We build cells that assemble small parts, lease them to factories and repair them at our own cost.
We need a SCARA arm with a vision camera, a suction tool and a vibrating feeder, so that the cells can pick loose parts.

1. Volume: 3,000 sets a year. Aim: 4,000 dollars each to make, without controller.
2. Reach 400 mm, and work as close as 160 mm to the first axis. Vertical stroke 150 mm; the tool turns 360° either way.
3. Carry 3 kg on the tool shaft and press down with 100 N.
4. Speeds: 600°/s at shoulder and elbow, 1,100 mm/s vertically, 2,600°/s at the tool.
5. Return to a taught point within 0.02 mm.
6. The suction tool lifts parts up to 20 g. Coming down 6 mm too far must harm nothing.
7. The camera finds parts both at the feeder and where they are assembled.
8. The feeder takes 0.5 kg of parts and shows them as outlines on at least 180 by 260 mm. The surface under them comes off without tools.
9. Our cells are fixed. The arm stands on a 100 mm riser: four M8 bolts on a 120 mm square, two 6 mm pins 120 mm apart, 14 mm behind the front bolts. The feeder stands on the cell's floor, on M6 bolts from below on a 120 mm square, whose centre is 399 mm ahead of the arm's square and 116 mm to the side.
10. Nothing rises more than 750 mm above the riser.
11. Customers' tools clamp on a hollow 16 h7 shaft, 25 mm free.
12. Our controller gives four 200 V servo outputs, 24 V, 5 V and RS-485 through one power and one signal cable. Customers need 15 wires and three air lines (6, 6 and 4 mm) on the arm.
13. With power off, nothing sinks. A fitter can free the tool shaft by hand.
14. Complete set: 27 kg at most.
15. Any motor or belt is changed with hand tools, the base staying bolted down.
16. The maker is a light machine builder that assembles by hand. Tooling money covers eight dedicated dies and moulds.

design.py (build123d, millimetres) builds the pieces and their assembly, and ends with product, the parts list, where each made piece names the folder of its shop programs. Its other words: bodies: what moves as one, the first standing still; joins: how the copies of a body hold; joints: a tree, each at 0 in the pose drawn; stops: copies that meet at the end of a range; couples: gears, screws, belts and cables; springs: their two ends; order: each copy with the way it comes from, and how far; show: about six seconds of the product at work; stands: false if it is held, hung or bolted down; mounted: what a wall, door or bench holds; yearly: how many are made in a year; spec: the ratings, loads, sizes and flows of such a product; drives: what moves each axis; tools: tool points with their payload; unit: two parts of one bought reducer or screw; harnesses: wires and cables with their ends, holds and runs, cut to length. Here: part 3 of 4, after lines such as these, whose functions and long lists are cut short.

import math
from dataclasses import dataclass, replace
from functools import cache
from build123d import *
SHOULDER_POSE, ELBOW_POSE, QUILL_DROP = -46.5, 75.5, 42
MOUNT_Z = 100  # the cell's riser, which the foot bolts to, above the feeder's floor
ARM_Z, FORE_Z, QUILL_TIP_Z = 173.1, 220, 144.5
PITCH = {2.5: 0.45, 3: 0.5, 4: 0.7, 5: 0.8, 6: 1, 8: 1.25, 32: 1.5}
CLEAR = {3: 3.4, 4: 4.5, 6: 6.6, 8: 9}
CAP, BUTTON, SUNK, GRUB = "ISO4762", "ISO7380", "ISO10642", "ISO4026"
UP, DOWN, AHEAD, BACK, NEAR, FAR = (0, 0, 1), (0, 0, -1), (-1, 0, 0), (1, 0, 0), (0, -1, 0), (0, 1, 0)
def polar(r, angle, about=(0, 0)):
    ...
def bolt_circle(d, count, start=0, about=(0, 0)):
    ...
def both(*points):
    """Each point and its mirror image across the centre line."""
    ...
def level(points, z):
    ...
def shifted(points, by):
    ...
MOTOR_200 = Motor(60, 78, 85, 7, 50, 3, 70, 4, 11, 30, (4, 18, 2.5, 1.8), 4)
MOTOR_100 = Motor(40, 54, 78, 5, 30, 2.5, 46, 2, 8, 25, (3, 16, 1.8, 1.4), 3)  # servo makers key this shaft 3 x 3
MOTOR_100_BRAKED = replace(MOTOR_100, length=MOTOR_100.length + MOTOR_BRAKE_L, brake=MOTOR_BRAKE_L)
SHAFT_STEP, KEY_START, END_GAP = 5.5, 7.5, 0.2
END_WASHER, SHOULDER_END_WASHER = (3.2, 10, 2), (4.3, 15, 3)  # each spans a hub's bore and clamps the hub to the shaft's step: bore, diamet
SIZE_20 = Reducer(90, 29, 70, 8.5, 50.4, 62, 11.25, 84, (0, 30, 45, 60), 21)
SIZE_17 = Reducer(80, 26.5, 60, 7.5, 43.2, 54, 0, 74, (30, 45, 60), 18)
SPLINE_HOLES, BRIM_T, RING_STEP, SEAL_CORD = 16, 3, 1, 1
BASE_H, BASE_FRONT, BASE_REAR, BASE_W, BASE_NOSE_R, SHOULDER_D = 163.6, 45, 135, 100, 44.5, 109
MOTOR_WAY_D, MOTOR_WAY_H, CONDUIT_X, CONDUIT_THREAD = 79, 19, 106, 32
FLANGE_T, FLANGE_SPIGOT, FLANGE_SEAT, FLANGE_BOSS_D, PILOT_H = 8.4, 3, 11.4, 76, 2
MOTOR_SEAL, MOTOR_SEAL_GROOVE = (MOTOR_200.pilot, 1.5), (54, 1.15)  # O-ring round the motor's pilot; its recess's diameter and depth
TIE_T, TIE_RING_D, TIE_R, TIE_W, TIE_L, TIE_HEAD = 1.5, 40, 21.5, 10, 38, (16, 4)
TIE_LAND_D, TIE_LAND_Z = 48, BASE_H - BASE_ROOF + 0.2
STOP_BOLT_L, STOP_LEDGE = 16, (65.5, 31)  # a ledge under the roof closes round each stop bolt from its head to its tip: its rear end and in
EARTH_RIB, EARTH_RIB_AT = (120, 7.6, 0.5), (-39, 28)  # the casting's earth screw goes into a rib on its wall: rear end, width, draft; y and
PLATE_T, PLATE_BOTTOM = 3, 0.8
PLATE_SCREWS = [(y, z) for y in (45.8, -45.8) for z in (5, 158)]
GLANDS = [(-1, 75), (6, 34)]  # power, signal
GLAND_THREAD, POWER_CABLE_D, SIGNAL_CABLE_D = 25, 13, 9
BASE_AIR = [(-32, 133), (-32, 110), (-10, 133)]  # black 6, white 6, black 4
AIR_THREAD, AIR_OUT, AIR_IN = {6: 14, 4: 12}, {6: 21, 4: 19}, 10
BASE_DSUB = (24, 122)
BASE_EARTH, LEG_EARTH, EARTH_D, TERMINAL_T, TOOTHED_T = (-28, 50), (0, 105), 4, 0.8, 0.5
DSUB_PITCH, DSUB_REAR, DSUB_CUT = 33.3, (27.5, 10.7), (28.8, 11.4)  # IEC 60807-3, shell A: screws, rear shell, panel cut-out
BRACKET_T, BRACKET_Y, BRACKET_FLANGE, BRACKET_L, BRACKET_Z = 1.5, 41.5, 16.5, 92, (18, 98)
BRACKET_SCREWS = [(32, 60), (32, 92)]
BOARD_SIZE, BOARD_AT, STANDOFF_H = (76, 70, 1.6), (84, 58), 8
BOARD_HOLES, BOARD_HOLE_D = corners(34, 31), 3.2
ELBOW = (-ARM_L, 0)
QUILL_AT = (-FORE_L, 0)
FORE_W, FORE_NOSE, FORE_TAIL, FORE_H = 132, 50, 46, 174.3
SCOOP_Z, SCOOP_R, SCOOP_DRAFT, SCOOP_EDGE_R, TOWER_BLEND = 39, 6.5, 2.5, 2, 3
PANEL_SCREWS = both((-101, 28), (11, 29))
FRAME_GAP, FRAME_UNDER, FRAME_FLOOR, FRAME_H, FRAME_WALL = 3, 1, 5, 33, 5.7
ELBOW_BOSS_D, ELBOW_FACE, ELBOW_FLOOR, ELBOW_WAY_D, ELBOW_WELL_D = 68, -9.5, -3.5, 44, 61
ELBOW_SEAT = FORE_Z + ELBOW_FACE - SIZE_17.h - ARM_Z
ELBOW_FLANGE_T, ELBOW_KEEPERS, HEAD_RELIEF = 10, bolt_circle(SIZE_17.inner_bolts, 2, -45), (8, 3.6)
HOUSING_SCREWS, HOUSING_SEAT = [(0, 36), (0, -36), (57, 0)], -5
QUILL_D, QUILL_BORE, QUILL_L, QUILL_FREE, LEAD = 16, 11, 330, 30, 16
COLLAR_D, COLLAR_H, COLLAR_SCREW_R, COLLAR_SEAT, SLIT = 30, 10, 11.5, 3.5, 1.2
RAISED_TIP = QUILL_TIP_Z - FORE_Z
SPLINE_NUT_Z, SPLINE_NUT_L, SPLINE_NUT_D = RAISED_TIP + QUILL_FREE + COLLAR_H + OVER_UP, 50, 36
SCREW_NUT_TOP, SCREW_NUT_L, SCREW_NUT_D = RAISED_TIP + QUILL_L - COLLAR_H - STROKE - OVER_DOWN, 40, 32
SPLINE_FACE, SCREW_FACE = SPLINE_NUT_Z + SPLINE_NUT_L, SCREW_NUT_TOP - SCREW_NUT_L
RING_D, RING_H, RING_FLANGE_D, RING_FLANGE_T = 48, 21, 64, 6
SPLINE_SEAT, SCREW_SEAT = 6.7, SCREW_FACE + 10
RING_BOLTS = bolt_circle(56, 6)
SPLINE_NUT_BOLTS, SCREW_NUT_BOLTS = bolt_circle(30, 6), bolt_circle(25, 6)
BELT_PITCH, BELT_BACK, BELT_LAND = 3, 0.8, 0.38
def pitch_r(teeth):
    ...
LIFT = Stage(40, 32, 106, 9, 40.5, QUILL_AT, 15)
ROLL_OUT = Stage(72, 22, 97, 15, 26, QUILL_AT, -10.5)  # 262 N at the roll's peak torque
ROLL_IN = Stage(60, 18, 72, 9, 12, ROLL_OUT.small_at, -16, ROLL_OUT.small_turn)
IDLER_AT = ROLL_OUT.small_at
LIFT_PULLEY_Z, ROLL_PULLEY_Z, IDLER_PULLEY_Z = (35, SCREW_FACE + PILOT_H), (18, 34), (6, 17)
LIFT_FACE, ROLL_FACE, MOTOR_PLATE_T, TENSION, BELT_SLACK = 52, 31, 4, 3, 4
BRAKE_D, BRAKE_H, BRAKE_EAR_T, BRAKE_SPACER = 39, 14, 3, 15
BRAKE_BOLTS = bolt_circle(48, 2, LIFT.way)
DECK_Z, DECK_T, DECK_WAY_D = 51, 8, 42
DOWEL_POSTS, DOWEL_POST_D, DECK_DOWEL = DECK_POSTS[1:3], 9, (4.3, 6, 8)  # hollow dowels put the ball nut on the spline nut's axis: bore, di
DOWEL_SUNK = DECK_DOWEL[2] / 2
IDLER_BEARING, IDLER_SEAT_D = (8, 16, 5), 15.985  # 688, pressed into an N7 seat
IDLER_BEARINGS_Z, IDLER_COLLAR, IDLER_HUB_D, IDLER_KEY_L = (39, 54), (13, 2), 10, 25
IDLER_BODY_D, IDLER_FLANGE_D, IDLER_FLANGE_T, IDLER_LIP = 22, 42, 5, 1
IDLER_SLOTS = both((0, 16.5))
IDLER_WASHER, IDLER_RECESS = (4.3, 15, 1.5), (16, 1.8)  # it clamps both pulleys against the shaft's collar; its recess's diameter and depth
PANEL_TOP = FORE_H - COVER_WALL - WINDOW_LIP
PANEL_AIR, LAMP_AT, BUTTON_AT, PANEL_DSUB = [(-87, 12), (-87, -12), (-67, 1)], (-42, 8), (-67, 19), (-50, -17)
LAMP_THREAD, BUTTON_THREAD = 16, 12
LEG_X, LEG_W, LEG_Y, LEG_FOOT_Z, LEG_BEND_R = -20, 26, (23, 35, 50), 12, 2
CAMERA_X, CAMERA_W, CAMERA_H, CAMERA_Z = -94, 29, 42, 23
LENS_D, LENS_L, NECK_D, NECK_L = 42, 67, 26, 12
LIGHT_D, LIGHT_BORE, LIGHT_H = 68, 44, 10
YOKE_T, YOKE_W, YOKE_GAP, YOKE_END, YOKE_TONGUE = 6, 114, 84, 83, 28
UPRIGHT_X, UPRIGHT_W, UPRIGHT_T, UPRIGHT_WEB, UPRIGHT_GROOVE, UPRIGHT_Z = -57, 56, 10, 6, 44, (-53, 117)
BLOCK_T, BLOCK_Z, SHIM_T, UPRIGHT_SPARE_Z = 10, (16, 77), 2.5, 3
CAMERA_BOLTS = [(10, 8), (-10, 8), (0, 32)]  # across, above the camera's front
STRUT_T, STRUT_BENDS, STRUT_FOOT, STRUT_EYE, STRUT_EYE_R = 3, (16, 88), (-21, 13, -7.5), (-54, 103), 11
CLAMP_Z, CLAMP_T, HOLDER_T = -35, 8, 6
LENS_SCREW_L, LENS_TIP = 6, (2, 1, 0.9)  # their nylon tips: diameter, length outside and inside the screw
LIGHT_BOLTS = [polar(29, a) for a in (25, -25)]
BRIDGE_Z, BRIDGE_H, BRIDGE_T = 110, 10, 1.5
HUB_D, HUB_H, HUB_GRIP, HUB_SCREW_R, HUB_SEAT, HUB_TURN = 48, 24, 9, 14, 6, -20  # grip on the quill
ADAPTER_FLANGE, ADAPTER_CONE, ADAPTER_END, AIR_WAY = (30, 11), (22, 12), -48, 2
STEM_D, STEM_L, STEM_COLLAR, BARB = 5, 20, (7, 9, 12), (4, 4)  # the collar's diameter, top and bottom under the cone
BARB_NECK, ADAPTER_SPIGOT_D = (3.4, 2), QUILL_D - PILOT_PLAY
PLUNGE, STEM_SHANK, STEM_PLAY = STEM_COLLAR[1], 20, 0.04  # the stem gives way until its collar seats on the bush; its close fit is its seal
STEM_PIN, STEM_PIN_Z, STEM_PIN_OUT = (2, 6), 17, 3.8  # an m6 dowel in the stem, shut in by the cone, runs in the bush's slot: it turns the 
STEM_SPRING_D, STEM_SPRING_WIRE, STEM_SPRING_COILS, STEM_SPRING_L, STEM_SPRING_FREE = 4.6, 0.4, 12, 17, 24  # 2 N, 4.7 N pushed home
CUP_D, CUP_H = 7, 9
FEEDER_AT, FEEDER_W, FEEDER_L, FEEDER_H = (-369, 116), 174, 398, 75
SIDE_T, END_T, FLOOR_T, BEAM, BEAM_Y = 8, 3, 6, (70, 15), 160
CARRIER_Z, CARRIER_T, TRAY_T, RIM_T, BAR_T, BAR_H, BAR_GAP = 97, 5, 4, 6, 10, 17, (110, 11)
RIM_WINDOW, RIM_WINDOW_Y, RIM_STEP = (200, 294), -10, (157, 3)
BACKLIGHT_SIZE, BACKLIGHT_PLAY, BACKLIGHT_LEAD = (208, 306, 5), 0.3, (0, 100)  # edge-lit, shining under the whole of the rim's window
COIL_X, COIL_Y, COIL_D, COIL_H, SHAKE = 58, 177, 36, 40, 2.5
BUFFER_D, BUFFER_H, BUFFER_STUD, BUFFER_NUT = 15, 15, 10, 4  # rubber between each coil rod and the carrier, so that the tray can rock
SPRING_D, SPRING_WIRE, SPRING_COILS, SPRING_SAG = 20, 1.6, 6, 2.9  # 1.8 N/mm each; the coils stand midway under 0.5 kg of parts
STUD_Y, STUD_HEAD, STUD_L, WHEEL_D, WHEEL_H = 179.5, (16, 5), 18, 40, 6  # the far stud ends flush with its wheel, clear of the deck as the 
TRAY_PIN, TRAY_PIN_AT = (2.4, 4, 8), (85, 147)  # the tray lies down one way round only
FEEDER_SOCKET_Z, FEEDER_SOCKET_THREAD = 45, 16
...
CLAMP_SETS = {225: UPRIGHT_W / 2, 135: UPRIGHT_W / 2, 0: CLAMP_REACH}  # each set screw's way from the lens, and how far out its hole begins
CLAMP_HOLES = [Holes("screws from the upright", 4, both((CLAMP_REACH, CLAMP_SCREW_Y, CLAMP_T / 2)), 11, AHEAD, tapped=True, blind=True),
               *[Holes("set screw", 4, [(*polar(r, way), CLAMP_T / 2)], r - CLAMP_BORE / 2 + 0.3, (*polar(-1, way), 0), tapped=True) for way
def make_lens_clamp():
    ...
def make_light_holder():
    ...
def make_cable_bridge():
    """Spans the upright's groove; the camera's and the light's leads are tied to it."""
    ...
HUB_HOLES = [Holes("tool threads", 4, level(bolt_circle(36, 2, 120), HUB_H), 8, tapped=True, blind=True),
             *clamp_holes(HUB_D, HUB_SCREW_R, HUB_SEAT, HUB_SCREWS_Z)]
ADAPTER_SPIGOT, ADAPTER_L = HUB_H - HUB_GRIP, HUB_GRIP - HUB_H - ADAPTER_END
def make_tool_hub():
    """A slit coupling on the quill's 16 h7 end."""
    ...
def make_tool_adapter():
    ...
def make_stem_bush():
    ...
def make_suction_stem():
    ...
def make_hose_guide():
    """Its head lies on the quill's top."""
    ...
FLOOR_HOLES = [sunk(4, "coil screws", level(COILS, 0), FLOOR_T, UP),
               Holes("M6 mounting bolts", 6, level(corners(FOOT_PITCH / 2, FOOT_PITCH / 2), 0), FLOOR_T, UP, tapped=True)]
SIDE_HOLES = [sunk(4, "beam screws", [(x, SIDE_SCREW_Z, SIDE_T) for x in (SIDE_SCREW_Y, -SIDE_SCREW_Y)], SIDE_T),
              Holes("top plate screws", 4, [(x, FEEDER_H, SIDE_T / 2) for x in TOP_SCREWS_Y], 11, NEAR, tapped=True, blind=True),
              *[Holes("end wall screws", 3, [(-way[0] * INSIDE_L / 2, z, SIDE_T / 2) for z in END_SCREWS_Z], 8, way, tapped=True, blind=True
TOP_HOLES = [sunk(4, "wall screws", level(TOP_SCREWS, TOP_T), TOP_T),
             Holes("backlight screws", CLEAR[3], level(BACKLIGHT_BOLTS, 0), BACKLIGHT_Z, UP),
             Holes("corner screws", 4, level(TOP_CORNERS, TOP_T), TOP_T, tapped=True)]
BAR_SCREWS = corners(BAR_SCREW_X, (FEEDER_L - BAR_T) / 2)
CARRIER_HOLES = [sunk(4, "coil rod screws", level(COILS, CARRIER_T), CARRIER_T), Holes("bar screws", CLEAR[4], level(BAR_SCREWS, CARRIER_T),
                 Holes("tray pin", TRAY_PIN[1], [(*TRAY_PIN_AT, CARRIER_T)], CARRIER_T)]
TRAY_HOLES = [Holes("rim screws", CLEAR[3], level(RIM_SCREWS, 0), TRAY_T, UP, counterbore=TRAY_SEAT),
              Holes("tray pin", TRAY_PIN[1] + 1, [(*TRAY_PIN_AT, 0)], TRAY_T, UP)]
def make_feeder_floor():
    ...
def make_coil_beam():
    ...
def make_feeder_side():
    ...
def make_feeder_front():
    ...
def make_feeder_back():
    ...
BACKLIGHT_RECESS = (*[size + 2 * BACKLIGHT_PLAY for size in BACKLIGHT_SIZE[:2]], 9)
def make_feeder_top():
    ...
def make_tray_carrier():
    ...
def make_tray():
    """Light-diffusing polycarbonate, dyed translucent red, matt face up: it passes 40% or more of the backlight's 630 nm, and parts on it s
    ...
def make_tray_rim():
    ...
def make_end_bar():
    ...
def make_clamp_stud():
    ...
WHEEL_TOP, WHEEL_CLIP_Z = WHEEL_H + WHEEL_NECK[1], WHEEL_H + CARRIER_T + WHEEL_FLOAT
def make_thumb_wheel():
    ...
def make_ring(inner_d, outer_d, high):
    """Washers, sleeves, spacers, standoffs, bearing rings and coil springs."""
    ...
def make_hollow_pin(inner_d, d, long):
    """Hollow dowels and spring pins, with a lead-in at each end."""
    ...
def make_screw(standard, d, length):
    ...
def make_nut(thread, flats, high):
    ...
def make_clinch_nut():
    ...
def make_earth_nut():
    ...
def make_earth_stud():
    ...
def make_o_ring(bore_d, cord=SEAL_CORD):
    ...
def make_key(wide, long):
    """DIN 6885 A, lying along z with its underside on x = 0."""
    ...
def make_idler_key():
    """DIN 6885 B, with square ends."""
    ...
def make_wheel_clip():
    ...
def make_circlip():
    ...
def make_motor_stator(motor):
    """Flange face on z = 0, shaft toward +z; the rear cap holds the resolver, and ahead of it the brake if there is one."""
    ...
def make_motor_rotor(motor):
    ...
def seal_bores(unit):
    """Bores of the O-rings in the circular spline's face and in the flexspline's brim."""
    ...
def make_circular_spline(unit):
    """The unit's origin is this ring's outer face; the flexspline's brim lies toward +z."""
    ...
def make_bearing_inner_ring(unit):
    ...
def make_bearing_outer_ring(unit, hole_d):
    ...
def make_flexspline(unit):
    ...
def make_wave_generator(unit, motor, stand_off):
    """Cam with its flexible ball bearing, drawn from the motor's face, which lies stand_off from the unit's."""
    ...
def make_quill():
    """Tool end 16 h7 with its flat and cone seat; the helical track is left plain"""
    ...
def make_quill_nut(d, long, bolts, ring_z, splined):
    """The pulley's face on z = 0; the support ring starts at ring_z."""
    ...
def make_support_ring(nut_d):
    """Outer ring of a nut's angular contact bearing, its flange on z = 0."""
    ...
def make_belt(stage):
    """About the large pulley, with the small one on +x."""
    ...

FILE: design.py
def make_flanged_pulley(stage, hub=0, shaft=MOTOR_100.shaft):
    """Hub from z = 0, then the teeth between two flanges."""
    high = stage.width + 3
    with BuildPart() as pulley:
        pad(toothed(stage.small), hub + 1, hub + high - 1)
        for z in (hub, hub + high - 1):
            pad(discs(2 * round(pitch_r(stage.small) + 1.8)), z, z + 1)
        if hub:
            pad(discs(16), 0, hub)
            pocket(discs(3, [(0, hub / 2)]), 0, 10, on=Plane.XZ)
        pocket(keyed(shaft, MOTOR_100.key), 0, hub + high)
    return pulley.part


BRAKE_FACE = MOTOR_PLATE_T + BRAKE_SPACER


def make_brake_body():
    """Coil, springs, armature and friction plate, drawn from the motor's face."""
    ears = [(x, -y) for x, y in BRAKE_BOLTS]
    with BuildPart() as body:
        revolve(ring(14, BRAKE_D, BRAKE_FACE, BRAKE_FACE + BRAKE_H))
        pad(slots(8, math.dist(*ears), angle=-LIFT.way), BRAKE_FACE, BRAKE_FACE + BRAKE_EAR_T)
        pocket(discs(14), BRAKE_FACE, BRAKE_FACE + BRAKE_H)
        pocket(discs(32), BRAKE_FACE + 2.95, BRAKE_FACE + 5.05)
        pocket(discs(CLEAR[3], ears), BRAKE_FACE, BRAKE_FACE + BRAKE_EAR_T)
    return body.part

def make_brake_rotor():
    with BuildPart() as rotor:
        pad(discs(13), SHAFT_STEP + LIFT.width + 3, MOTOR_100.shaft_l + END_GAP)
        pad(discs(31), BRAKE_FACE + 3, BRAKE_FACE + 5)
        pocket(keyed(MOTOR_100.shaft, MOTOR_100.key), 0, 2 * BRAKE_FACE)
    return rotor.part


FITTING_H, FITTING_THREAD, FITTING_BORE, CONDUIT_D = 34, 12, 27, 35


def make_conduit_fitting():
    with BuildPart() as fitting:
        pad(discs(46), 11, FITTING_H)
        fillet(fitting.edges().group_by(Axis.Z)[-1], 3.5)
        pocket(discs(3, bolt_circle(47.5, 12)), 11, FITTING_H)  # grip flutes
        pad(discs(40), 9, 11)
        pad(hexagon(44), 0, 9)
        pad(discs(CONDUIT_THREAD), -FITTING_THREAD, 0)
        pocket(discs(FITTING_BORE), -FITTING_THREAD, FITTING_H)
        pocket(discs(CONDUIT_D), 10, FITTING_H)
    return fitting.part


GLAND_H, GLAND_THREAD_L, GLAND_BORE, GLAND_SEAL_Z = 29, 8, 18, 16


def make_gland(cable_d):
    """A metal EMC gland: behind the seal a cone of spring fingers grips the cable's bared screen all round"""
    wall, grip = GLAND_BORE / 2, cable_d / 2
    with BuildPart() as gland:
        pad(discs(32), 7, GLAND_H)
        fillet(gland.edges().group_by(Axis.Z)[-1], 7)
        pad(hexagon(29), 7, GLAND_H, mode=Mode.INTERSECT)
        pad(hexagon(29), 0, 5)
        pad(discs(36), 0, 2)  # sealing flange
        pad(discs(GLAND_THREAD), -GLAND_THREAD_L, 7)
        pocket(discs(GLAND_BORE), -GLAND_THREAD_L, GLAND_SEAL_Z)
        pocket(discs(cable_d), GLAND_SEAL_Z, GLAND_H)
        revolve(profile((wall, 14), (wall, 15), (grip, 9), (grip, 8)))
    return gland.part


def make_air_bulkhead(tube):
    thread, out = AIR_THREAD[tube], AIR_OUT[tube]
    with BuildPart() as union:
        pad(discs(tube + 7), out - 7, out)
        chamfer(union.edges().group_by(Axis.Z)[-1], 0.8)
        pad(discs(thread), -AIR_IN, out - 7)
        pad(hexagon(thread + 2), 0, 4)
        pocket(discs(tube), -AIR_IN, out)
    return union.part


DSUB_BACK = 7


def dsub_shell():
    return outline((-12.4, 4), (12.4, 4), (11, -4), (-11, -4), r=2)


def make_dsub():
    """Flange on z = 0, solder cups below."""
    with BuildPart() as socket:
        pad(oblong(39.2, 12.5, 1.5), 0, 1)
        pad(dsub_shell(), 1, 6)
        pad(oblong(*DSUB_REAR, 2.5), -2.8, 0)
        pad(oblong(24, 7.5, 2), -DSUB_BACK, 0)
        pocket(discs(1.2, [((k - 7) * 1.37, 1.42 * (-1) ** k) for k in range(15)]), 2, 6)
        pocket(discs(3.2, bolt_circle(DSUB_PITCH, 2)), 0, 1)
    return socket.part


def make_jack_post():
    with BuildPart() as post:
        pad(hexagon(4.8), 0, 4.8)
        pad(discs(3), -7, 0)
        pocket(discs(2.5), 1, 4.8)
    return post.part


DSUB_PLUG_H, PLUG_OUTLET = 14, (-12, 10, 222)  # the outlet's root, length and way


def make_dsub_plug():
    """A low hood on the socket's flange, its cable outlet slanting from one end"""
    with BuildPart() as plug:
        pad(oblong(39, 12.5, 2), 6, DSUB_PLUG_H)
        pad(discs(7.6), 0, PLUG_OUTLET[1], on=Plane((PLUG_OUTLET[0], 0, 10), z_dir=(*polar(1, PLUG_OUTLET[2]), 0)))
        pad(oblong(26.6, 9.6, 2), 1, 6)
        pocket(offset(dsub_shell(), -0.015, mode=Mode.PRIVATE), 1, 6)  # the dimpled shell grips
        pad(discs(2.5, bolt_circle(DSUB_PITCH, 2)), 2.5, 6)
    return plug.part


LAMP_BACK, BUTTON_BACK, LAMP_D, LAMP_COLLAR = 14, 13, 29, 15


def make_lamp_base():
    with BuildPart() as lamp:
        pad(discs(LAMP_D), 0, LAMP_COLLAR, 2)
        pad(discs(LAMP_THREAD), -LAMP_BACK, 0)
    return lamp.part


def make_lamp_dome():
    with BuildPart() as dome:
        Sphere(LAMP_D / 2 - 1)
        split(bisect_by=Plane.XY)
    return dome.part


def make_brake_button():
    with BuildPart() as button:
        pad(discs(14), 0, 2)
        pad(discs(9), 2, 3.5)
        pad(discs(BUTTON_THREAD), -BUTTON_BACK, 0)
    return button.part


CAMERA_SOCKET, CAMERA_PORT = (-7, 0), (5.5, 0)


def make_camera():
    """C-mount face on z = 0, the mounting threads toward +x."""
    with BuildPart() as camera:
        pad(oblong(CAMERA_W, CAMERA_W, 2), 0, CAMERA_H)
        chamfer(camera.edges().group_by(Axis.Z)[0], 1)
        pocket(discs(25.4), 0, 5)
        pocket(discs(3, CAMERA_BOLTS), CAMERA_W / 2 - 4.5, CAMERA_W / 2, on=Plane.YZ)
        pocket(discs(7, [CAMERA_SOCKET]), CAMERA_H - 1, CAMERA_H)
        pocket(oblong(9, 13, 0.5, CAMERA_PORT), CAMERA_H - 8, CAMERA_H)  # set-up port
    return camera.part


def make_lens():
    with BuildPart() as lens:
        pad(discs(LENS_D), -NECK_L - LENS_L, -NECK_L)
        chamfer(lens.edges().filter_by(GeomType.CIRCLE), 1)
        pocket(discs(LENS_D - 6), -NECK_L - LENS_L, 3 - NECK_L - LENS_L)
    return lens.part


def make_lens_mount():
    """C-mount, 1 inch x 32."""
    with BuildPart() as neck:
        revolve(ring(18, NECK_D, -NECK_L, 0))
        revolve(ring(18, 25.4, 0, 4))
    return neck.part


def make_lens_set_screw():
    """Drawn from the end of its tip."""
    tip_d, out, sunk_in = LENS_TIP
    with BuildPart() as screw:
        add(make_screw(GRUB, 4, LENS_SCREW_L - out).moved(Pos(0, 0, LENS_SCREW_L)))
        pocket(discs(tip_d), out, out + sunk_in)
    return screw.part


def make_lens_screw_tip():
    with BuildPart() as tip:
        pad(discs(LENS_TIP[0]), 0, sum(LENS_TIP[1:]))
    return tip.part


def make_ring_light():
    with BuildPart() as light:
        revolve(profile((LIGHT_BORE / 2, 0), (LIGHT_BORE / 2, -4), (LIGHT_D / 2 - 2, -LIGHT_H), (LIGHT_D / 2, -LIGHT_H), (LIGHT_D / 2, 0)))
        pocket(discs(3, LIGHT_BOLTS), -5, 0)
    return light.part


HOSE_FITTING_D, HOSE_FITTING_H, HOSE_SPINDLE = 10, 20, (5, 4, 8)  # the spindle's diameter, start and end


def make_hose_fitting():
    """The half of the rotary fitting that turns with the tool."""
    spindle, start, end = HOSE_SPINDLE
    with BuildPart() as fitting:
        pad(discs(HOSE_FITTING_D), 0, start)
        pad(discs(spindle), -5, end)
        pocket(hexagon(AIR_WAY), -5, end)
    return fitting.part


def make_hose_swivel():
    """The half that grips the hose, and stands still with it."""
    spindle, start, end = HOSE_SPINDLE
    with BuildPart() as swivel:
        revolve(ring(4, HOSE_FITTING_D, start + END_GAP, HOSE_FITTING_H))
        pocket(discs(spindle + STEM_PLAY), start, end)
    return swivel.part


def make_stem_pin():
    with BuildPart() as pin:
        pad(discs(STEM_PIN[0]), 0, STEM_PIN[1])
        chamfer(pin.edges().filter_by(GeomType.CIRCLE), 0.2)
    return pin.part


def make_suction_cup():
    grip = BARB_NECK[0] / 2 - 0.1
    with BuildPart() as cup:
        revolve(profile((grip, 0), (3, 0), (3, -BARB[1]), (2.2, -6), (CUP_D / 2, -CUP_H), (CUP_D / 2 - 0.5, -CUP_H), (1, -6), (1, -BARB[1]), (grip, -BARB[1])))
    return cup.part


SPRING_SEAT_D = SPRING_D - 2 * SPRING_WIRE - 0.4


def make_coil_magnet():
    with BuildPart() as magnet:
        pad(discs(COIL_D), 0, COIL_H)
        pad(discs(SPRING_SEAT_D), COIL_H, COIL_H + 4)
        pocket(discs(26.2), 18 - SHAKE, 34 + SHAKE)
        pocket(discs(8.1), 34, COIL_H + 4)
        pocket(discs(4), 0, 10.5)
    return magnet.part


ROD_TOP = COIL_H + SPRING_L - BUFFER_H


def make_coil_rod():
    with BuildPart() as rod:
        pad(discs(26), 18, 34)
        pad(discs(8), 34, ROD_TOP)
        pocket(discs(4), ROD_TOP - BUFFER_STUD - 1.5, ROD_TOP)
    return rod.part


def make_coil_buffer():
    with BuildPart() as buffer:
        pad(discs(BUFFER_D), 0, BUFFER_H)
        pad(discs(4), -BUFFER_STUD, 0)
        pocket(discs(4), BUFFER_H - BUFFER_NUT, BUFFER_H)
    return buffer.part


def make_backlight():
    """Lies flush in the top plate; its threads are in its frame."""
    with BuildPart() as light:
        pad(oblong(*BACKLIGHT_SIZE[:2], BACKLIGHT_RECESS[2], (0, RIM_WINDOW_Y)), 0, BACKLIGHT_SIZE[2])
        pocket(discs(3, BACKLIGHT_BOLTS), 0, BACKLIGHT_SIZE[2])
    return light.part


SOCKET_BACK = 22


def make_feeder_socket():
    with BuildPart() as socket:
        pad(discs(12), -SOCKET_BACK, 0)
        pad(discs(FEEDER_SOCKET_THREAD), -12, 10)
        pad(hexagon(19), 0, 3)
        pocket(discs(13), 3, 10)
    return socket.part


# ---- Where things stand
FLIP = Rot(180, 0, 0)
BASE = Pos(0, 0, MOUNT_Z)
ARM = BASE * Pos(0, 0, ARM_Z) * Rot(0, 0, SHOULDER_POSE)
FORE = ARM * Pos(*ELBOW, FORE_Z - ARM_Z) * Rot(0, 0, ELBOW_POSE)
NOSE = FORE * Pos(*QUILL_AT)
QUILL = NOSE * Pos(0, 0, RAISED_TIP - QUILL_DROP)
REAR = BASE * Plane.YZ.offset(BASE_REAR).location
BOARD = BASE * Plane.XZ.offset(STANDOFF_H - BRACKET_Y).location * Pos(*BOARD_AT)
FLANGE = BASE * Pos(0, 0, BASE_H)
SHOULDER_UNIT, SHOULDER_MOTOR = FLANGE * Pos(0, 0, FLANGE_SEAT), FLANGE * Pos(0, 0, -FLANGE_SPIGOT)
SHOULDER_OUTPUT = SHOULDER_UNIT * Rot(0, 0, SHOULDER_POSE)
ELBOW_UNIT, ELBOW_OUTPUT = FORE * Pos(0, 0, ELBOW_FACE) * FLIP, ARM * Pos(*ELBOW, ELBOW_SEAT + SIZE_17.h) * FLIP
ELBOW_MOTOR = FORE * Pos(0, 0, ELBOW_FLOOR + ELBOW_FLANGE_T) * Rot(0, 0, 180) * FLIP
LIFT_MOTOR, ROLL_MOTOR = FORE * Pos(*LIFT.small_at, LIFT_FACE) * FLIP, FORE * Pos(*ROLL_IN.small_at, ROLL_FACE) * FLIP
LIFT_SHAFT, ROLL_SHAFT = LIFT_MOTOR * Rot(0, 0, -LIFT.small_turn), ROLL_MOTOR * Rot(0, 0, -ROLL_IN.small_turn)
IDLER = FORE * Pos(*IDLER_AT)
IDLER_SHAFT = IDLER * Rot(0, 0, ROLL_IN.turn)
SPLINE_NUT, SCREW_NUT = NOSE * Pos(0, 0, SPLINE_FACE) * FLIP, NOSE * Pos(0, 0, SCREW_FACE)
SPLINE_RING_Z, SCREW_RING_Z = SPLINE_FACE - SPLINE_SEAT - RING_FLANGE_T, SCREW_SEAT - SCREW_FACE
PANEL = FORE * Pos(0, 0, PANEL_TOP - PLATE_T)
OUTSIDE = Pos(0, 0, PLATE_T)
DSUBS = [REAR * Pos(*BASE_DSUB) * Rot(0, 0, 90), PANEL * Pos(*PANEL_DSUB)]
AIR_6 = [REAR * Pos(*at) for at in BASE_AIR[:2]] + [PANEL * Pos(*at) for at in PANEL_AIR[:2]]
AIR_4 = [REAR * Pos(*BASE_AIR[2]), PANEL * Pos(*PANEL_AIR[2])]
JACK_POSTS = [at * Pos(*post) for at in DSUBS for post in bolt_circle(DSUB_PITCH, 2)]
LEGS = [FORE * Pos(LEG_X, 0, LEG_FOOT_Z) * Rot(0, 0, turn) for turn in (0, 180)]
EARTHS = [REAR * Pos(*BASE_EARTH, PLATE_T) * Rot(0, 180, 0), *[leg * Plane.XZ.offset(-LEG_Y[1] - PLATE_T).location * Pos(*LEG_EARTH) for leg in LEGS[::-1]]]
EARTH_FACES = [*[at * OUTSIDE for at in EARTHS], BASE * Plane.YZ.offset(EARTH_RIB[0]).location * Pos(*EARTH_RIB_AT)]
TIES = [BASE * Pos(CONDUIT_X, 0, TIE_LAND_Z) * Rot(0, 0, 180) * FLIP, PANEL * FLIP]
OPTICS = NOSE * Pos(CAMERA_X, 0)
UPRIGHT = NOSE * Pos(UPRIGHT_X, 0)
UPRIGHT_FACE = UPRIGHT * Plane((0, 0, 0), x_dir=NEAR, z_dir=AHEAD).location
BLOCK = UPRIGHT_FACE * Pos(0, BLOCK_MID)
LIGHT = OPTICS * Pos(0, 0, UPRIGHT_Z[0] - HOLDER_T)
LENS_SETS = [OPTICS * Pos(0, 0, CLAMP_Z + CLAMP_T / 2) * Rot(0, 0, way) * Plane.YZ.offset(LENS_D / 2).location for way in CLAMP_SETS]
COLLARS = [QUILL * Pos(0, 0, z) for z in (QUILL_FREE, QUILL_L - COLLAR_H)]
HUB = QUILL * Pos(0, 0, HUB_GRIP - HUB_H) * Rot(0, 0, HUB_TURN)
STEM = HUB * Pos(0, 0, -ADAPTER_L)
FEEDER = Pos(*FEEDER_AT)
FEEDER_HALVES = [FEEDER, FEEDER * Rot(0, 0, 180)]
FEEDER_SIDES = [half * Plane.YZ.offset(INSIDE_W / 2).location for half in FEEDER_HALVES]
FEEDER_ENDS = [half * Plane.XZ.offset(INSIDE_L / 2).location for half in FEEDER_HALVES]
FEEDER_SOCKET = FEEDER_ENDS[1] * Pos(0, FEEDER_SOCKET_Z)
TRAY_Z = CARRIER_Z + CARRIER_T
STUD_SEATS = [FEEDER * Pos(*at, TRAY_Z + TRAY_T + RIM_T - drop) for at, drop in zip(STUDS, (RIM_STEP[1], 0))]
WASHER_T = 0.8


def driven(frame, points, way=DOWN):
    """Places for screws whose heads bear at the points and whose tips go that way."""
    return [frame * Plane(p, z_dir=-Vector(way)).location for p in points]


def seated(frame, holes):
    """Places for the screws that pass these holes."""
    deep = holes.counterbore[1] if holes.counterbore else 0
    return driven(frame, [Vector(p) + Vector(holes.way) * deep for p in holes.at], holes.way)


def into(frame, holes, grip):
    """Places for the screws that go into these threads through a grip."""
    return driven(frame, [Vector(p) - Vector(holes.way) * grip for p in holes.at], holes.way)


def key_place(shaft, motor):
    return shaft * Pos(motor.shaft / 2 - motor.key[2], 0, KEY_START + motor.key[1] / 2)


SHOULDER_SHAFT_END = SHOULDER_MOTOR * Pos(0, 0, MOTOR_200.shaft_l + END_GAP)
SHAFT_ENDS = [*[at * Pos(0, 0, MOTOR_100.shaft_l + END_GAP) for at in (ELBOW_MOTOR, LIFT_SHAFT)], IDLER * Pos(0, 0, IDLER_TOP)]
IDLER_FOOT = IDLER * Pos(0, 0, IDLER_SHAFT_Z - END_GAP) * FLIP
SLOT_SEATS = [*driven(FORE, level(LIFT_SCREWS, DECK_Z + DECK_T) + level(ROLL_POSTS, ROLL_FACE)),
              *driven(IDLER, level(IDLER_SLOTS, DECK_Z + DECK_T + IDLER_FLANGE_T))]
# Screws in the drives, the tool and the feeder, but for the rim's, go in with medium threadlocker, which no join names
SCREWS = {  # standard, thread, length, places
    "Flange screw": (CAP, 4, 12, seated(FLANGE, SHOULDER_FLANGE_HOLES[0])),
    "Shoulder spline screw": (CAP, 3, 20, seated(FLANGE, SHOULDER_FLANGE_HOLES[1])),
    "Shoulder motor screw": (CAP, 4, 14, into(FLANGE, SHOULDER_FLANGE_HOLES[2], MOTOR_200.flange)),
    "Shoulder end screw": (CAP, 4, 10, [SHOULDER_SHAFT_END * Pos(0, 0, SHOULDER_END_WASHER[2])]),
    "Shoulder screw": (CAP, 3, 12, seated(ARM, ARM_TOP_HOLES[0])),
    "Base stop bolt": (CAP, 8, STOP_BOLT_L, seated(BASE, BASE_TOP_HOLES[1])),
    "Arm stop bolt": (CAP, 8, STOP_BOLT_L, seated(ARM, ARM_TOP_HOLES[2]) + seated(ARM, ARM_STOP_HOLES)[:1]),
    "Earth screw": (CAP, EARTH_D, 10, into(BASE, BASE_EARTH_HOLE, TOOTHED_T + TERMINAL_T)),
    "Rear screw": (BUTTON, 4, 10, driven(REAR, level(PLATE_SCREWS, PLATE_T))),
    "Bracket screw": (BUTTON, 4, 8, driven(REAR, level(BRACKET_SCREWS, PLATE_T))),
    "Board screw": (BUTTON, 3, 6, driven(BOARD, level(BOARD_HOLES, BOARD_SIZE[2]))),
    "Elbow screw": (CAP, 3, 25, driven(ELBOW_OUTPUT, level(SIZE_17.outer_holes, SIZE_17.spline_h + RING_STEP), UP)),
    "Elbow spline screw": (CAP, 3, 20, driven(FORE, level(ELBOW_KEEPERS, ELBOW_FLOOR))),  # 1 N m only
    "Elbow flange screw": (CAP, 3, 30, seated(FORE * Pos(0, 0, ELBOW_FLOOR), ELBOW_FLANGE_HOLES[0])),
    "Elbow motor screw": (CAP, 4, 10, driven(ELBOW_MOTOR, level(motor_bolts(MOTOR_100), -MOTOR_100.flange), UP)),
    "Lift motor screw": (CAP, 4, 10, driven(LIFT_MOTOR, level(motor_bolts(MOTOR_100), -MOTOR_100.flange), UP)),
    "Roll motor screw": (CAP, 4, 10, driven(ROLL_MOTOR, level(motor_bolts(MOTOR_100), -MOTOR_100.flange), UP)),
    "End screw": (BUTTON, 3, 6, [at * Pos(0, 0, END_WASHER[2]) for at in SHAFT_ENDS]),
    "Idler screw": (BUTTON, 4, 10, [IDLER_FOOT * Pos(0, 0, IDLER_WASHER[2])]),
    "Pulley set screw": (GRUB, 3, 4, driven(ROLL_SHAFT, [(0, -8, SHAFT_STEP + 3.75)], FAR)),
    "Slot screw": (CAP, 4, 12, [at * Pos(0, 0, WASHER_T) for at in SLOT_SEATS]),
    "Brake screw": (CAP, 3, 22, driven(FORE * Pos(*LIFT.small_at), level(BRAKE_BOLTS, LIFT_FACE - BRAKE_FACE - BRAKE_EAR_T), UP)),
    "Spline ring screw": (CAP, 4, 12, driven(NOSE, level(RING_BOLTS, SPLINE_SEAT + RING_FLANGE_T))),
    "Screw ring screw": (CAP, 4, 10, driven(NOSE, level(RING_BOLTS, SCREW_SEAT + RING_FLANGE_T))),
    "Roll pulley screw": (CAP, 3, 12, seated(NOSE * Pos(0, 0, ROLL_PULLEY_Z[1]) * FLIP, ROLL_PULLEY_HOLES)),
    "Lift pulley screw": (CAP, 3, 12, seated(NOSE * Pos(0, 0, LIFT_PULLEY_Z[0]), LIFT_PULLEY_HOLES)),
    "Deck screw": (CAP, 4, 20, into(FORE, FRAME_POSTS[0], DECK_T)),
    "Housing screw": (CAP, 4, 10, driven(NOSE, level(HOUSING_SCREWS, HOUSING_SEAT), UP)),
    "Collar screw": (CAP, 4, 10, [at for collar in COLLARS for at in seated(collar, COLLAR_HOLES[1])]),
    "Leg foot screw": (CAP, 4, 10, into(FORE, FRAME_POSTS[3], PLATE_T)),
    "Leg top screw": (BUTTON, 3, 6, driven(PANEL, [(x, y, -PLATE_T) for x, y, _ in PANEL_HOLES[1].at], UP)),
    "Cover screw": (CAP, 4, 14, into(FORE, FRAME_POSTS[1], SCOOP_Z - FRAME_H)),
    "Panel screw": (BUTTON, 4, 8, driven(FORE, level(PANEL_SCREWS, FORE_H))),
    "Yoke screw": (BUTTON, 4, 12, driven(NOSE, level(YOKE_BOLTS, -YOKE_T), UP)),
    "Upright screw": (SUNK, 3, 12, seated(UPRIGHT, UPRIGHT_HOLES[0])),
    "Block screw": (CAP, 4, 10, seated(BLOCK, BLOCK_HOLES[0])),
    "Height screw": (BUTTON, 4, 16, into(BLOCK, BLOCK_HOLES[1], BLOCK_T)),
    "Camera screw": (CAP, 3, 12, seated(BLOCK * Pos(0, 0, BLOCK_T), CAMERA_PLATE_HOLES)),
    "Lens clamp screw": (CAP, 4, 16, into(OPTICS * Pos(0, 0, CLAMP_Z), CLAMP_HOLES[0], UPRIGHT_WEB)),
    "Holder screw": (CAP, 3, 12, into(UPRIGHT, UPRIGHT_HOLES[4], HOLDER_T)),
    "Light screw": (CAP, 3, 10, driven(LIGHT, level(LIGHT_BOLTS, HOLDER_T))),
    "Bridge screw": (CAP, 3, 10, driven(UPRIGHT, both((UPRIGHT_T + BRIDGE_T, BRIDGE_SCREW_Y, BRIDGE_Z)), AHEAD)),
    **{f"{side} strut screw": (BUTTON, 3, 10, into(NOSE * Pos(0, 0, -YOKE_T), foot, STRUT_T)[:2] + into(UPRIGHT, eye, STRUT_T))
       for side, foot, eye in zip(("Far", "Near"), YOKE_HOLES[2:], UPRIGHT_HOLES[5:])},
    "Hub screw": (CAP, 4, 20, seated(HUB, HUB_HOLES[1])),
    "Coil screw": (SUNK, 4, 30, seated(FEEDER, FLOOR_HOLES[0])),
    "Side screw": (SUNK, 4, 16, [at for side in FEEDER_SIDES for at in seated(side, SIDE_HOLES[0])]),
    "End wall screw": (BUTTON, 3, 10, [at for end in FEEDER_ENDS for at in driven(end, [(x, z, END_T) for x in (SIDE_X, -SIDE_X) for z in END_SCREWS_Z])]),
    "Top screw": (SUNK, 4, 20, seated(FEEDER * Pos(0, 0, FEEDER_H), TOP_HOLES[0])),
    "Corner screw": (CAP, 4, 14, seated(FEEDER * Pos(0, 0, FEEDER_H), TOP_HOLES[2])),
    "Backlight screw": (CAP, 3, 10, seated(FEEDER * Pos(0, 0, FEEDER_H), TOP_HOLES[1])),
    "Rod screw": (SUNK, 4, 8, seated(FEEDER * Pos(0, 0, CARRIER_Z), CARRIER_HOLES[0])),
    "Bar screw": (BUTTON, 4, 16, driven(FEEDER, level(BAR_SCREWS, CARRIER_Z), UP)),
    "Rim screw": (BUTTON, 3, 8, seated(FEEDER * Pos(0, 0, TRAY_Z), TRAY_HOLES[0])),  # dry, to spare the tray; 0.06 N m over their patch's drag
}


def each(piece, places):
    return [at * piece for at in places]


def screws(name):
    *size, places = SCREWS[name]
    return each(make_screw(*size), places)


SEAL_SUNK = 0.3 * SEAL_CORD
ROLL_HUB = ROLL_FACE - SHAFT_STEP - ROLL_IN.z - ROLL_IN.width / 2 - 1.5
AIR_NUT, LOCK_NUT = {6: (14, 17, 3), 4: (12, 14, 3)}, {12: (12, 14, 2), 16: (16, 19, 2.5), 25: (25, 30, 3.5), 32: (32, 36, 4)}


def belt_place(stage):
    return FORE * Pos(*stage.at, stage.z - stage.width / 2) * Rot(0, 0, stage.way)


if __name__ == "__main__":
    assembly = Compound(children=[
        BASE * make_base(),  # Base-1
        REAR * make_connector_plate(),  # Connector plate-1
        BASE * Pos(BASE_REAR, 0) * make_board_bracket(),  # Board bracket-1
        BOARD * make_resolver_board(),  # Resolver board-1

        *each(make_ring(3, STANDOFF_D, STANDOFF_H), [BOARD * Pos(*at, -STANDOFF_H) for at in BOARD_HOLES]),  # Standoff
        *each(make_clinch_nut(), [REAR * Pos(*at, -BRACKET_T) * FLIP for at in BRACKET_SCREWS]),  # Clinch nut
        REAR * Pos(*GLANDS[0]) * OUTSIDE * make_gland(POWER_CABLE_D),  # Power gland-1
        REAR * Pos(*GLANDS[1]) * OUTSIDE * make_gland(SIGNAL_CABLE_D),  # Signal gland-1
        *each(make_nut(*LOCK_NUT[GLAND_THREAD]), [REAR * Pos(*at) * FLIP for at in GLANDS]),  # Gland nut
        *each(make_air_bulkhead(6), [at * OUTSIDE for at in AIR_6[::2]]),  # Black air union
        *each(make_air_bulkhead(6), [at * OUTSIDE for at in AIR_6[1::2]]),  # White air union
        *each(make_air_bulkhead(4), [at * OUTSIDE for at in AIR_4]),  # Small air union
        *each(make_nut(*AIR_NUT[6]), [at * FLIP for at in AIR_6]),  # Union nut
        *each(make_nut(*AIR_NUT[4]), [at * FLIP for at in AIR_4]),  # Small union nut
        *each(make_dsub(), [at * OUTSIDE for at in DSUBS]),  # User socket
        *each(make_jack_post(), [at * OUTSIDE * Pos(0, 0, 1) for at in JACK_POSTS]),  # Jack post
        *each(make_nut(3, 5.5, 2.4), [at * FLIP for at in JACK_POSTS]),  # Jack nut
        *each(make_conduit_fitting(), [at * Rot(0, 0, 30) for at in (FLANGE * Pos(CONDUIT_X, 0), PANEL * OUTSIDE)]),  # Conduit fitting
        *each(make_tie_bracket(), TIES),  # Tie bracket
        *each(make_nut(*LOCK_NUT[CONDUIT_THREAD]), [at * Pos(0, 0, TIE_T) * Rot(0, 0, 30) for at in TIES]),  # Conduit nut
        *each(make_earth_stud(), EARTHS),  # Earth stud
        *each(make_ring(4.3, 8, TOOTHED_T), EARTH_FACES),  # Toothed washer
        *each(make_earth_nut(), [at * Pos(0, 0, TOOTHED_T + TERMINAL_T) for at in EARTH_FACES[:-1]]),  # Earth nut

        FLANGE * make_shoulder_flange(),  # Shoulder flange-1
        SHOULDER_MOTOR * Pos(0, 0, MOTOR_SEAL_GROOVE[1] - MOTOR_SEAL[1] / 2) * make_o_ring(*MOTOR_SEAL),  # Shoulder motor seal-1
        SHOULDER_MOTOR * make_motor_stator(MOTOR_200),  # Shoulder motor-1
        SHOULDER_MOTOR * make_motor_rotor(MOTOR_200),  # Shoulder rotor-1
        key_place(SHOULDER_MOTOR, MOTOR_200) * make_key(*MOTOR_200.key[:2]),  # Shoulder key-1
        SHOULDER_MOTOR * make_wave_generator(SIZE_20, MOTOR_200, FLANGE_SPIGOT + FLANGE_SEAT),  # Shoulder wave generator-1
        SHOULDER_SHAFT_END * make_ring(*SHOULDER_END_WASHER),  # Shoulder end washer-1
        SHOULDER_UNIT * make_circular_spline(SIZE_20),  # Shoulder circular spline-1
        SHOULDER_UNIT * make_bearing_inner_ring(SIZE_20),  # Shoulder bearing inner ring-1
        SHOULDER_OUTPUT * make_bearing_outer_ring(SIZE_20, 3),  # Shoulder bearing outer ring-1
        SHOULDER_OUTPUT * make_flexspline(SIZE_20),  # Shoulder flexspline-1
        SHOULDER_UNIT * Pos(0, 0, SEAL_SUNK) * make_o_ring(seal_bores(SIZE_20)[0]),  # Shoulder spline seal-1
        SHOULDER_OUTPUT * Pos(0, 0, SIZE_20.h - SEAL_SUNK) * make_o_ring(seal_bores(SIZE_20)[1]),  # Shoulder brim seal-1
        ARM * make_inner_arm(),  # Inner arm-1

        ELBOW_OUTPUT * Pos(0, 0, SIZE_17.h - SEAL_SUNK) * make_o_ring(seal_bores(SIZE_17)[1]),  # Elbow brim seal-1
        ELBOW_OUTPUT * make_flexspline(SIZE_17),  # Elbow flexspline-1
        ELBOW_OUTPUT * make_bearing_outer_ring(SIZE_17, CLEAR[3]),  # Elbow bearing outer ring-1
        ELBOW_UNIT * make_bearing_inner_ring(SIZE_17),  # Elbow bearing inner ring-1
        ELBOW_UNIT * make_circular_spline(SIZE_17),  # Elbow circular spline-1
        ELBOW_UNIT * Pos(0, 0, SEAL_SUNK) * make_o_ring(seal_bores(SIZE_17)[0]),  # Elbow spline seal-1
        ELBOW_MOTOR * make_wave_generator(SIZE_17, MOTOR_100, ELBOW_FLOOR + ELBOW_FLANGE_T - ELBOW_FACE),  # Elbow wave generator-1
        FORE * Pos(0, 0, ELBOW_FLOOR) * make_elbow_flange(),  # Elbow flange-1
        FORE * make_forearm_frame(),  # Forearm frame-1
        *each(make_motor_stator(MOTOR_100), [ELBOW_MOTOR, LIFT_MOTOR]),  # Forearm motor
        *each(make_motor_rotor(MOTOR_100), [ELBOW_MOTOR, LIFT_SHAFT]),  # Forearm rotor
        ROLL_MOTOR * make_motor_stator(MOTOR_100_BRAKED),  # Roll motor-1
        ROLL_SHAFT * make_motor_rotor(MOTOR_100_BRAKED),  # Roll rotor-1
        *each(make_key(*MOTOR_100.key[:2]), [key_place(at, MOTOR_100) for at in (ELBOW_MOTOR, LIFT_SHAFT, ROLL_SHAFT)]),  # Motor key
        *each(make_ring(*END_WASHER), SHAFT_ENDS),  # End washer
        *each(make_ring(4.3, 9, WASHER_T), SLOT_SEATS),  # Slot washer

        QUILL * make_quill(),  # Quill-1
        *each(make_stop_collar(), COLLARS),  # Stop collar
        SPLINE_NUT * make_quill_nut(SPLINE_NUT_D, SPLINE_NUT_L, SPLINE_NUT_BOLTS, SPLINE_RING_Z, True),  # Spline nut-1
        SPLINE_NUT * Pos(0, 0, SPLINE_RING_Z) * make_support_ring(SPLINE_NUT_D),  # Spline support ring-1
        SCREW_NUT * make_quill_nut(SCREW_NUT_D, SCREW_NUT_L, SCREW_NUT_BOLTS, SCREW_RING_Z, False),  # Ball nut-1
        SCREW_NUT * Pos(0, 0, SCREW_RING_Z) * make_support_ring(SCREW_NUT_D),  # Ball nut support ring-1
        NOSE * make_nut_housing(),  # Nut housing-1
        NOSE * Pos(0, 0, DECK_Z) * make_nut_deck(),  # Nut deck-1
        *each(make_hollow_pin(*DECK_DOWEL), [FORE * Pos(*at, DECK_Z - DOWEL_SUNK) for at in DOWEL_POSTS]),  # Deck dowel
        NOSE * Pos(0, 0, LIFT_PULLEY_Z[0]) * make_lift_pulley(),  # Lift pulley-1
        belt_place(LIFT) * make_belt(LIFT),  # Lift belt-1
        LIFT_SHAFT * Pos(0, 0, SHAFT_STEP) * make_flanged_pulley(LIFT),  # Lift motor pulley-1
        FORE * Pos(*LIFT.small_at, LIFT_FACE - MOTOR_PLATE_T) * make_lift_motor_plate(),  # Lift motor plate-1
        LIFT_MOTOR * make_brake_body(),  # Brake body-1
        LIFT_SHAFT * make_brake_rotor(),  # Brake rotor-1
        *each(make_ring(3.2, 6, BRAKE_SPACER), [FORE * Pos(*at, LIFT_FACE - BRAKE_FACE) for at in shifted(BRAKE_BOLTS, LIFT.small_at)]),  # Brake spacer
        NOSE * Pos(0, 0, ROLL_PULLEY_Z[1]) * FLIP * make_roll_pulley(),  # Roll pulley-1
        belt_place(ROLL_OUT) * make_belt(ROLL_OUT),  # Roll belt-1
        belt_place(ROLL_IN) * make_belt(ROLL_IN),  # Roll motor belt-1
        IDLER_SHAFT * Pos(0, 0, IDLER_SHAFT_Z) * make_idler_shaft(),  # Idler shaft-1
        IDLER_SHAFT * Pos(IDLER_HUB_D / 2 - MOTOR_100.key[2], 0, IDLER_SHAFT_Z + IDLER_KEY_L / 2) * make_idler_key(),  # Idler key-1
        IDLER_SHAFT * Pos(0, 0, IDLER_PULLEY_Z[1]) * make_flanged_pulley(ROLL_OUT, shaft=IDLER_HUB_D),  # Idler pinion-1
        IDLER_SHAFT * Pos(0, 0, IDLER_PULLEY_Z[0]) * make_idler_pulley(),  # Idler pulley-1
        IDLER_FOOT * make_ring(*IDLER_WASHER),  # Idler washer-1
        IDLER * Pos(0, 0, IDLER_HOUSING_Z) * make_idler_housing(),  # Idler housing-1
        *each(make_ring(IDLER_BEARING[0], 10.6, IDLER_BEARING[2]), [IDLER * Pos(0, 0, z) for z in IDLER_BEARINGS_Z]),  # Idler bearing inner ring
        *each(make_ring(10.7, *IDLER_BEARING[1:]), [IDLER * Pos(0, 0, z) for z in IDLER_BEARINGS_Z]),  # Idler bearing outer ring
        IDLER * Pos(0, 0, IDLER_BEARINGS_Z[0] + IDLER_BEARING[2]) * make_ring(8.2, IDLER_HUB_D, IDLER_SLEEVE_L),  # Idler sleeve-1
        IDLER * Pos(0, 0, IDLER_TOP) * make_circlip(),  # Circlip-1
        ROLL_SHAFT * Pos(0, 0, SHAFT_STEP) * make_flanged_pulley(ROLL_IN, ROLL_HUB),  # Roll motor pulley-1
        FORE * Pos(*ROLL_IN.small_at, ROLL_FACE - MOTOR_PLATE_T) * make_roll_motor_plate(),  # Roll motor plate-1

        *each(make_panel_leg(), LEGS),  # Panel leg
        PANEL * make_user_panel(),  # User panel-1
        PANEL * Pos(*LAMP_AT) * OUTSIDE * make_lamp_base(),  # Lamp base-1
        PANEL * Pos(*LAMP_AT, LAMP_COLLAR) * OUTSIDE * make_lamp_dome(),  # Lamp dome-1
        PANEL * Pos(*BUTTON_AT) * OUTSIDE * make_brake_button(),  # Brake button-1
        PANEL * Pos(*BUTTON_AT) * FLIP * make_nut(*LOCK_NUT[BUTTON_THREAD]),  # Button nut-1
        *each(make_nut(*LOCK_NUT[LAMP_THREAD]), [PANEL * Pos(*LAMP_AT) * FLIP, FEEDER_SOCKET * FLIP]),  # Lock nut
        FORE * make_cover(),  # Cover-1

        NOSE * Pos(0, 0, -YOKE_T) * make_camera_yoke(),  # Camera yoke-1
        UPRIGHT * make_camera_upright(),  # Camera upright-1
        NOSE * make_near_strut(),  # Near strut-1
        NOSE * make_far_strut(),  # Far strut-1
        BLOCK * make_spacer_block(),  # Spacer block-1
        BLOCK * Pos(0, 0, BLOCK_T) * make_camera_plate(),  # Camera plate-1
        UPRIGHT_FACE * Pos(0, CAMERA_Z, 2 * BLOCK_T) * make_camera_shim(),  # Camera shim-1
        OPTICS * Pos(0, 0, CAMERA_Z) * make_camera(),  # Camera-1
        OPTICS * Pos(0, 0, CAMERA_Z) * make_lens_mount(),  # Lens mount-1
        OPTICS * Pos(0, 0, CAMERA_Z) * make_lens(),  # Lens-1
        OPTICS * Pos(0, 0, CLAMP_Z) * make_lens_clamp(),  # Lens clamp-1
        *each(make_lens_set_screw(), LENS_SETS),  # Lens set screw
        *each(make_lens_screw_tip(), LENS_SETS),  # Lens screw tip
        LIGHT * make_light_holder(),  # Light holder-1
        LIGHT * make_ring_light(),  # Ring light-1
        UPRIGHT * Plane.YZ.offset(UPRIGHT_T).location * Pos(0, BRIDGE_Z) * make_cable_bridge(),  # Cable bridge-1
        DSUBS[1] * OUTSIDE * make_dsub_plug(),  # Camera plug-1
        HUB * make_tool_hub(),  # Tool hub-1
        HUB * make_tool_adapter(),  # Tool adapter-1
        QUILL * make_hose_fitting(),  # Hose fitting-1
        QUILL * make_hose_swivel(),  # Hose swivel-1
        QUILL * Pos(0, 0, QUILL_L) * make_hose_guide(),  # Hose guide-1
        STEM * make_stem_bush(),  # Stem bush-1
        STEM * make_suction_stem(),  # Suction stem-1
        STEM * Pos(0, 0, STEM_SHANK) * make_ring(STEM_SPRING_D - 2 * STEM_SPRING_WIRE, STEM_SPRING_D, STEM_SPRING_L),  # Stem spring-1
        STEM * Pos(STEM_PIN_OUT, 0, STEM_PIN_Z) * Rot(0, -90, 0) * make_stem_pin(),  # Stem pin-1
        STEM * Pos(0, 0, -STEM_L) * make_suction_cup(),  # Suction cup-1

        FEEDER * make_feeder_floor(),  # Feeder floor-1
        *each(make_coil_beam(), [half * Pos(0, BEAM_Y, FLOOR_T) for half in FEEDER_HALVES]),  # Coil beam
        *each(make_coil_magnet(), [FEEDER * Pos(*at, COIL_Z) for at in COILS]),  # Voice coil magnet
        *each(make_coil_rod(), [FEEDER * Pos(*at, COIL_Z) for at in COILS]),  # Voice coil rod
        *each(make_coil_buffer(), [FEEDER * Pos(*at, CARRIER_Z - BUFFER_H) for at in COILS]),  # Coil buffer
        *each(make_ring(SPRING_D - 2 * SPRING_WIRE, SPRING_D, SPRING_L), [FEEDER * Pos(*at, COIL_Z + COIL_H) for at in COILS]),  # Feeder spring
        *each(make_feeder_side(), FEEDER_SIDES),  # Feeder side
        FEEDER_ENDS[0] * make_feeder_front(),  # Feeder front-1
        FEEDER_ENDS[1] * make_feeder_back(),  # Feeder back-1
        FEEDER_SOCKET * Pos(0, 0, END_T) * make_feeder_socket(),  # Feeder socket-1
        FEEDER * Pos(0, 0, FEEDER_H) * make_feeder_top(),  # Feeder top-1
        FEEDER * Pos(0, 0, FEEDER_H + BACKLIGHT_Z) * make_backlight(),  # Backlight-1
        FEEDER * Pos(0, 0, CARRIER_Z) * make_tray_carrier(),  # Tray carrier-1
        *each(make_end_bar(), [half * Plane.XZ.offset(FEEDER_L / 2 - BAR_T).location * Pos(0, TRAY_Z) for half in FEEDER_HALVES]),  # End bar
        FEEDER * Pos(0, 0, TRAY_Z) * make_tray(),  # Tray-1
        FEEDER * Pos(0, 0, TRAY_Z + TRAY_T) * make_tray_rim(),  # Tray rim-1
        *each(make_clamp_stud(), STUD_SEATS),  # Clamp stud
        *each(make_thumb_wheel(), [FEEDER * Pos(*at, CARRIER_Z - WHEEL_H) for at in STUDS]),  # Thumb wheel
        *each(make_wheel_clip(), [FEEDER * Pos(*at, CARRIER_Z - WHEEL_H + WHEEL_CLIP_Z) for at in STUDS]),  # Wheel clip
        FEEDER * Pos(*TRAY_PIN_AT, CARRIER_Z) * make_hollow_pin(*TRAY_PIN),  # Tray pin-1

        *screws("Flange screw"),  # Flange screw
        *screws("Shoulder spline screw"),  # Shoulder spline screw
        *screws("Shoulder motor screw"),  # Shoulder motor screw
        *screws("Shoulder end screw"),  # Shoulder end screw
        *screws("Shoulder screw"),  # Shoulder screw
        *screws("Base stop bolt"),  # Base stop bolt
        *screws("Arm stop bolt"),  # Arm stop bolt
        *screws("Earth screw"),  # Earth screw
        *screws("Rear screw"),  # Rear screw
        *screws("Bracket screw"),  # Bracket screw
        *screws("Board screw"),  # Board screw
        *screws("Elbow screw"),  # Elbow screw
        *screws("Elbow spline screw"),  # Elbow spline screw
        *screws("Elbow flange screw"),  # Elbow flange screw
        *screws("Elbow motor screw"),  # Elbow motor screw
        *screws("Lift motor screw"),  # Lift motor screw
        *screws("Roll motor screw"),  # Roll motor screw
        *screws("End screw"),  # End screw
        *screws("Idler screw"),  # Idler screw
        *screws("Pulley set screw"),  # Pulley set screw
        *screws("Slot screw"),  # Slot screw
        *screws("Brake screw"),  # Brake screw
        *screws("Spline ring screw"),  # Spline ring screw
        *screws("Screw ring screw"),  # Screw ring screw
        *screws("Roll pulley screw"),  # Roll pulley screw
        *screws("Lift pulley screw"),  # Lift pulley screw
        *screws("Deck screw"),  # Deck screw
        *screws("Housing screw"),  # Housing screw
        *screws("Collar screw"),  # Collar screw
        *screws("Leg foot screw"),  # Leg foot screw
        *screws("Leg top screw"),  # Leg top screw
        *screws("Cover screw"),  # Cover screw
        *screws("Panel screw"),  # Panel screw
        *screws("Yoke screw"),  # Yoke screw
        *screws("Upright screw"),  # Upright screw
        *screws("Block screw"),  # Block screw
        *screws("Height screw"),  # Height screw
        *screws("Camera screw"),  # Camera screw
        *screws("Lens clamp screw"),  # Lens clamp screw
        *screws("Holder screw"),  # Holder screw
        *screws("Light screw"),  # Light screw
        *screws("Bridge screw"),  # Bridge screw
        *screws("Far strut screw"),  # Far strut screw
        *screws("Near strut screw"),  # Near strut screw
        *screws("Hub screw"),  # Hub screw
        *screws("Coil screw"),  # Coil screw
        *screws("Side screw"),  # Side screw
        *screws("End wall screw"),  # End wall screw
        *screws("Top screw"),  # Top screw
        *screws("Corner screw"),  # Corner screw
        *screws("Backlight screw"),  # Backlight screw
        *screws("Rod screw"),  # Rod screw
        *screws("Bar screw"),  # Bar screw
        *screws("Rim screw"),  # Rim screw
    ])


# ---- The product
def spot(frame, *point):
    return [round(v, 3) for v in (frame * Pos(*point or (0, 0, 0))).position]


def heading(frame, way):
    return [round(v, 4) for v in ((frame * Pos(*way)).position - frame.position).normalized()]


def copies(name, *numbers):
    """The numbered copies of a piece; all of them, for a screw without numbers."""
    return [f"{name}-{k}" for k in numbers or range(1, len(SCREWS[name][3]) + 1)]


def named(*names):
    """Copies by name: a bare name is every copy of a screw, or else the first."""
    return [c for name in names for c in ([name] if name[-1].isdigit() or name[0] == "@" else copies(name) if name in SCREWS else [f"{name}-1"])]


def made(name, material, finish):
    return {name: {"folder": name.lower().replace(" ", "_"), "material": material, "finish": finish}}


def unit(title, material, finish, grams, *threads):
    return {"bought": title, "material": material, "finish": finish, "grams": grams, "threads": [t for group in threads for t in group]}


def thread(d, start, end, points=((0, 0),), male=False, pitch=None):
    return [{"male": male, "d": d, "pitch": pitch or PITCH[d], "from": [x, y, start], "to": [x, y, end]} for x, y in points]


def lock_nut(size, pitch, grams, kind="hex lock nut"):
    return unit(f"{kind} M{size[0]}x{pitch}, {size[1]} across flats", "brass", "nickel", grams, thread(size[0], 0, size[2], pitch=pitch))


def air_union(tube, finish):
    return unit(f"push-in bulkhead union for {tube} mm tube", "PBT and brass", finish, 2 * tube, thread(AIR_THREAD[tube], 0, -AIR_IN, male=True, pitch=1))


def gland(cable_d):
    return unit(f"EMC cable gland M25 x 1.5, black nickel-plated brass, with 360 degree screen contact spring, IP68, for a {cable_d} mm cable",
                "brass", "blackened steel", 85, thread(GLAND_THREAD, 0, -GLAND_THREAD_L, male=True, pitch=1.5))


def belt(stage):
    title = f"timing belt GT3, round-tooth 3 mm, {stage.width} wide, endless, {stage.teeth * BELT_PITCH} long, {stage.teeth} teeth"
    return {**unit(title, "rubber", "black rubber", round(stage.teeth * stage.width / 150)), "flexible": True}


def o_ring(bore_d, cord=SEAL_CORD):
    return {"bought": f"ORING {bore_d}x{cord}", "material": "rubber NBR"}


def reducer(joint, size, title, grams, outer_threads):
    parts = {"circular spline": [], "bearing inner ring": thread(3, size.spline_h, size.spline_h + 8, size.inner_holes),
             "bearing outer ring": outer_threads, "flexspline": [], "wave generator": []}
    return {**{f"{joint} {part}": unit(title, "alloy steel", STEEL, g, threads) for (part, threads), g in zip(parts.items(), grams)},
            **{f"{joint} {place} seal": o_ring(d) for place, d in zip(("spline", "brim"), seal_bores(size))}}


DIE_CAST, BAR_AL, SHEET_AL, SHEET_STEEL, PLATE_STEEL = "aluminium A380", "aluminium 6061-T6", "aluminium 5052-H32", "steel DC01", "mild steel S235"
WHITE, BLACK, GREY, RED, STEEL, ZINC, ALU = "#e4e2e0 paint", "black plastic", "#55575a paint", "#d8141c paint", "bright steel", "zinc steel", "aluminium"
SERVO_200 = "AC servo motor 200 W, 200 V, 0.64 N m, 1.9 N m peak, 6000 rpm, 60 square, with resolver and shaft oil seal"  # it stands shaft up under the reducer's grease
SERVO_100 = "AC servo motor 100 W, 200 V, 0.32 N m, 0.95 N m peak, 6000 rpm, 40 square, with resolver"
SERVO_100_BRAKED = SERVO_100 + " and built-in spring-applied brake 0.32 N m, 24 V 6 W"
BALL_SCREW = "ball screw spline 16 x 16, hollow, 330 long, with rotary nuts, spline nut with ball retainer"
BRAKE, LAMP = "spring-applied brake 0.32 N m, 24 V 5 W, bore 8, 39 x 14", "LED dome lamp 24 V 0.5 W, amber, M16"
VOICE_COIL = "voice coil actuator 36 x 40, 48 V 12 W, 12 ohm, 12 N/A, 12 N, 36 N peak, 5 stroke, with polymer guides and end cushions"
LENS, LENS_SCREW = "C-mount lens 16 mm f/1.4", "set screw with nylon tip M4 x 6, socket 2"
ROTARY_FITTING = "rotary push-in fitting M5 with ball bearing and seal, round body, for 4 mm tube, vacuum, 500 rpm"
PIECES = {
    **made("Base", DIE_CAST, WHITE), **made("Inner arm", DIE_CAST, WHITE), **made("Forearm frame", DIE_CAST, WHITE),
    **made("Nut housing", DIE_CAST, WHITE), **made("Cover", "ABS", "#e4e2e0 plastic"),
    **made("Connector plate", SHEET_STEEL, WHITE), **made("User panel", SHEET_STEEL, WHITE),
    **made("Board bracket", SHEET_STEEL, ZINC), **made("Panel leg", SHEET_STEEL, ZINC), **made("Resolver board", "FR4", "green"),
    **made("Shoulder flange", "steel C45", "nickel"), **made("Elbow flange", "steel C45", "nickel"),  # steel bears the reducer screws' heads
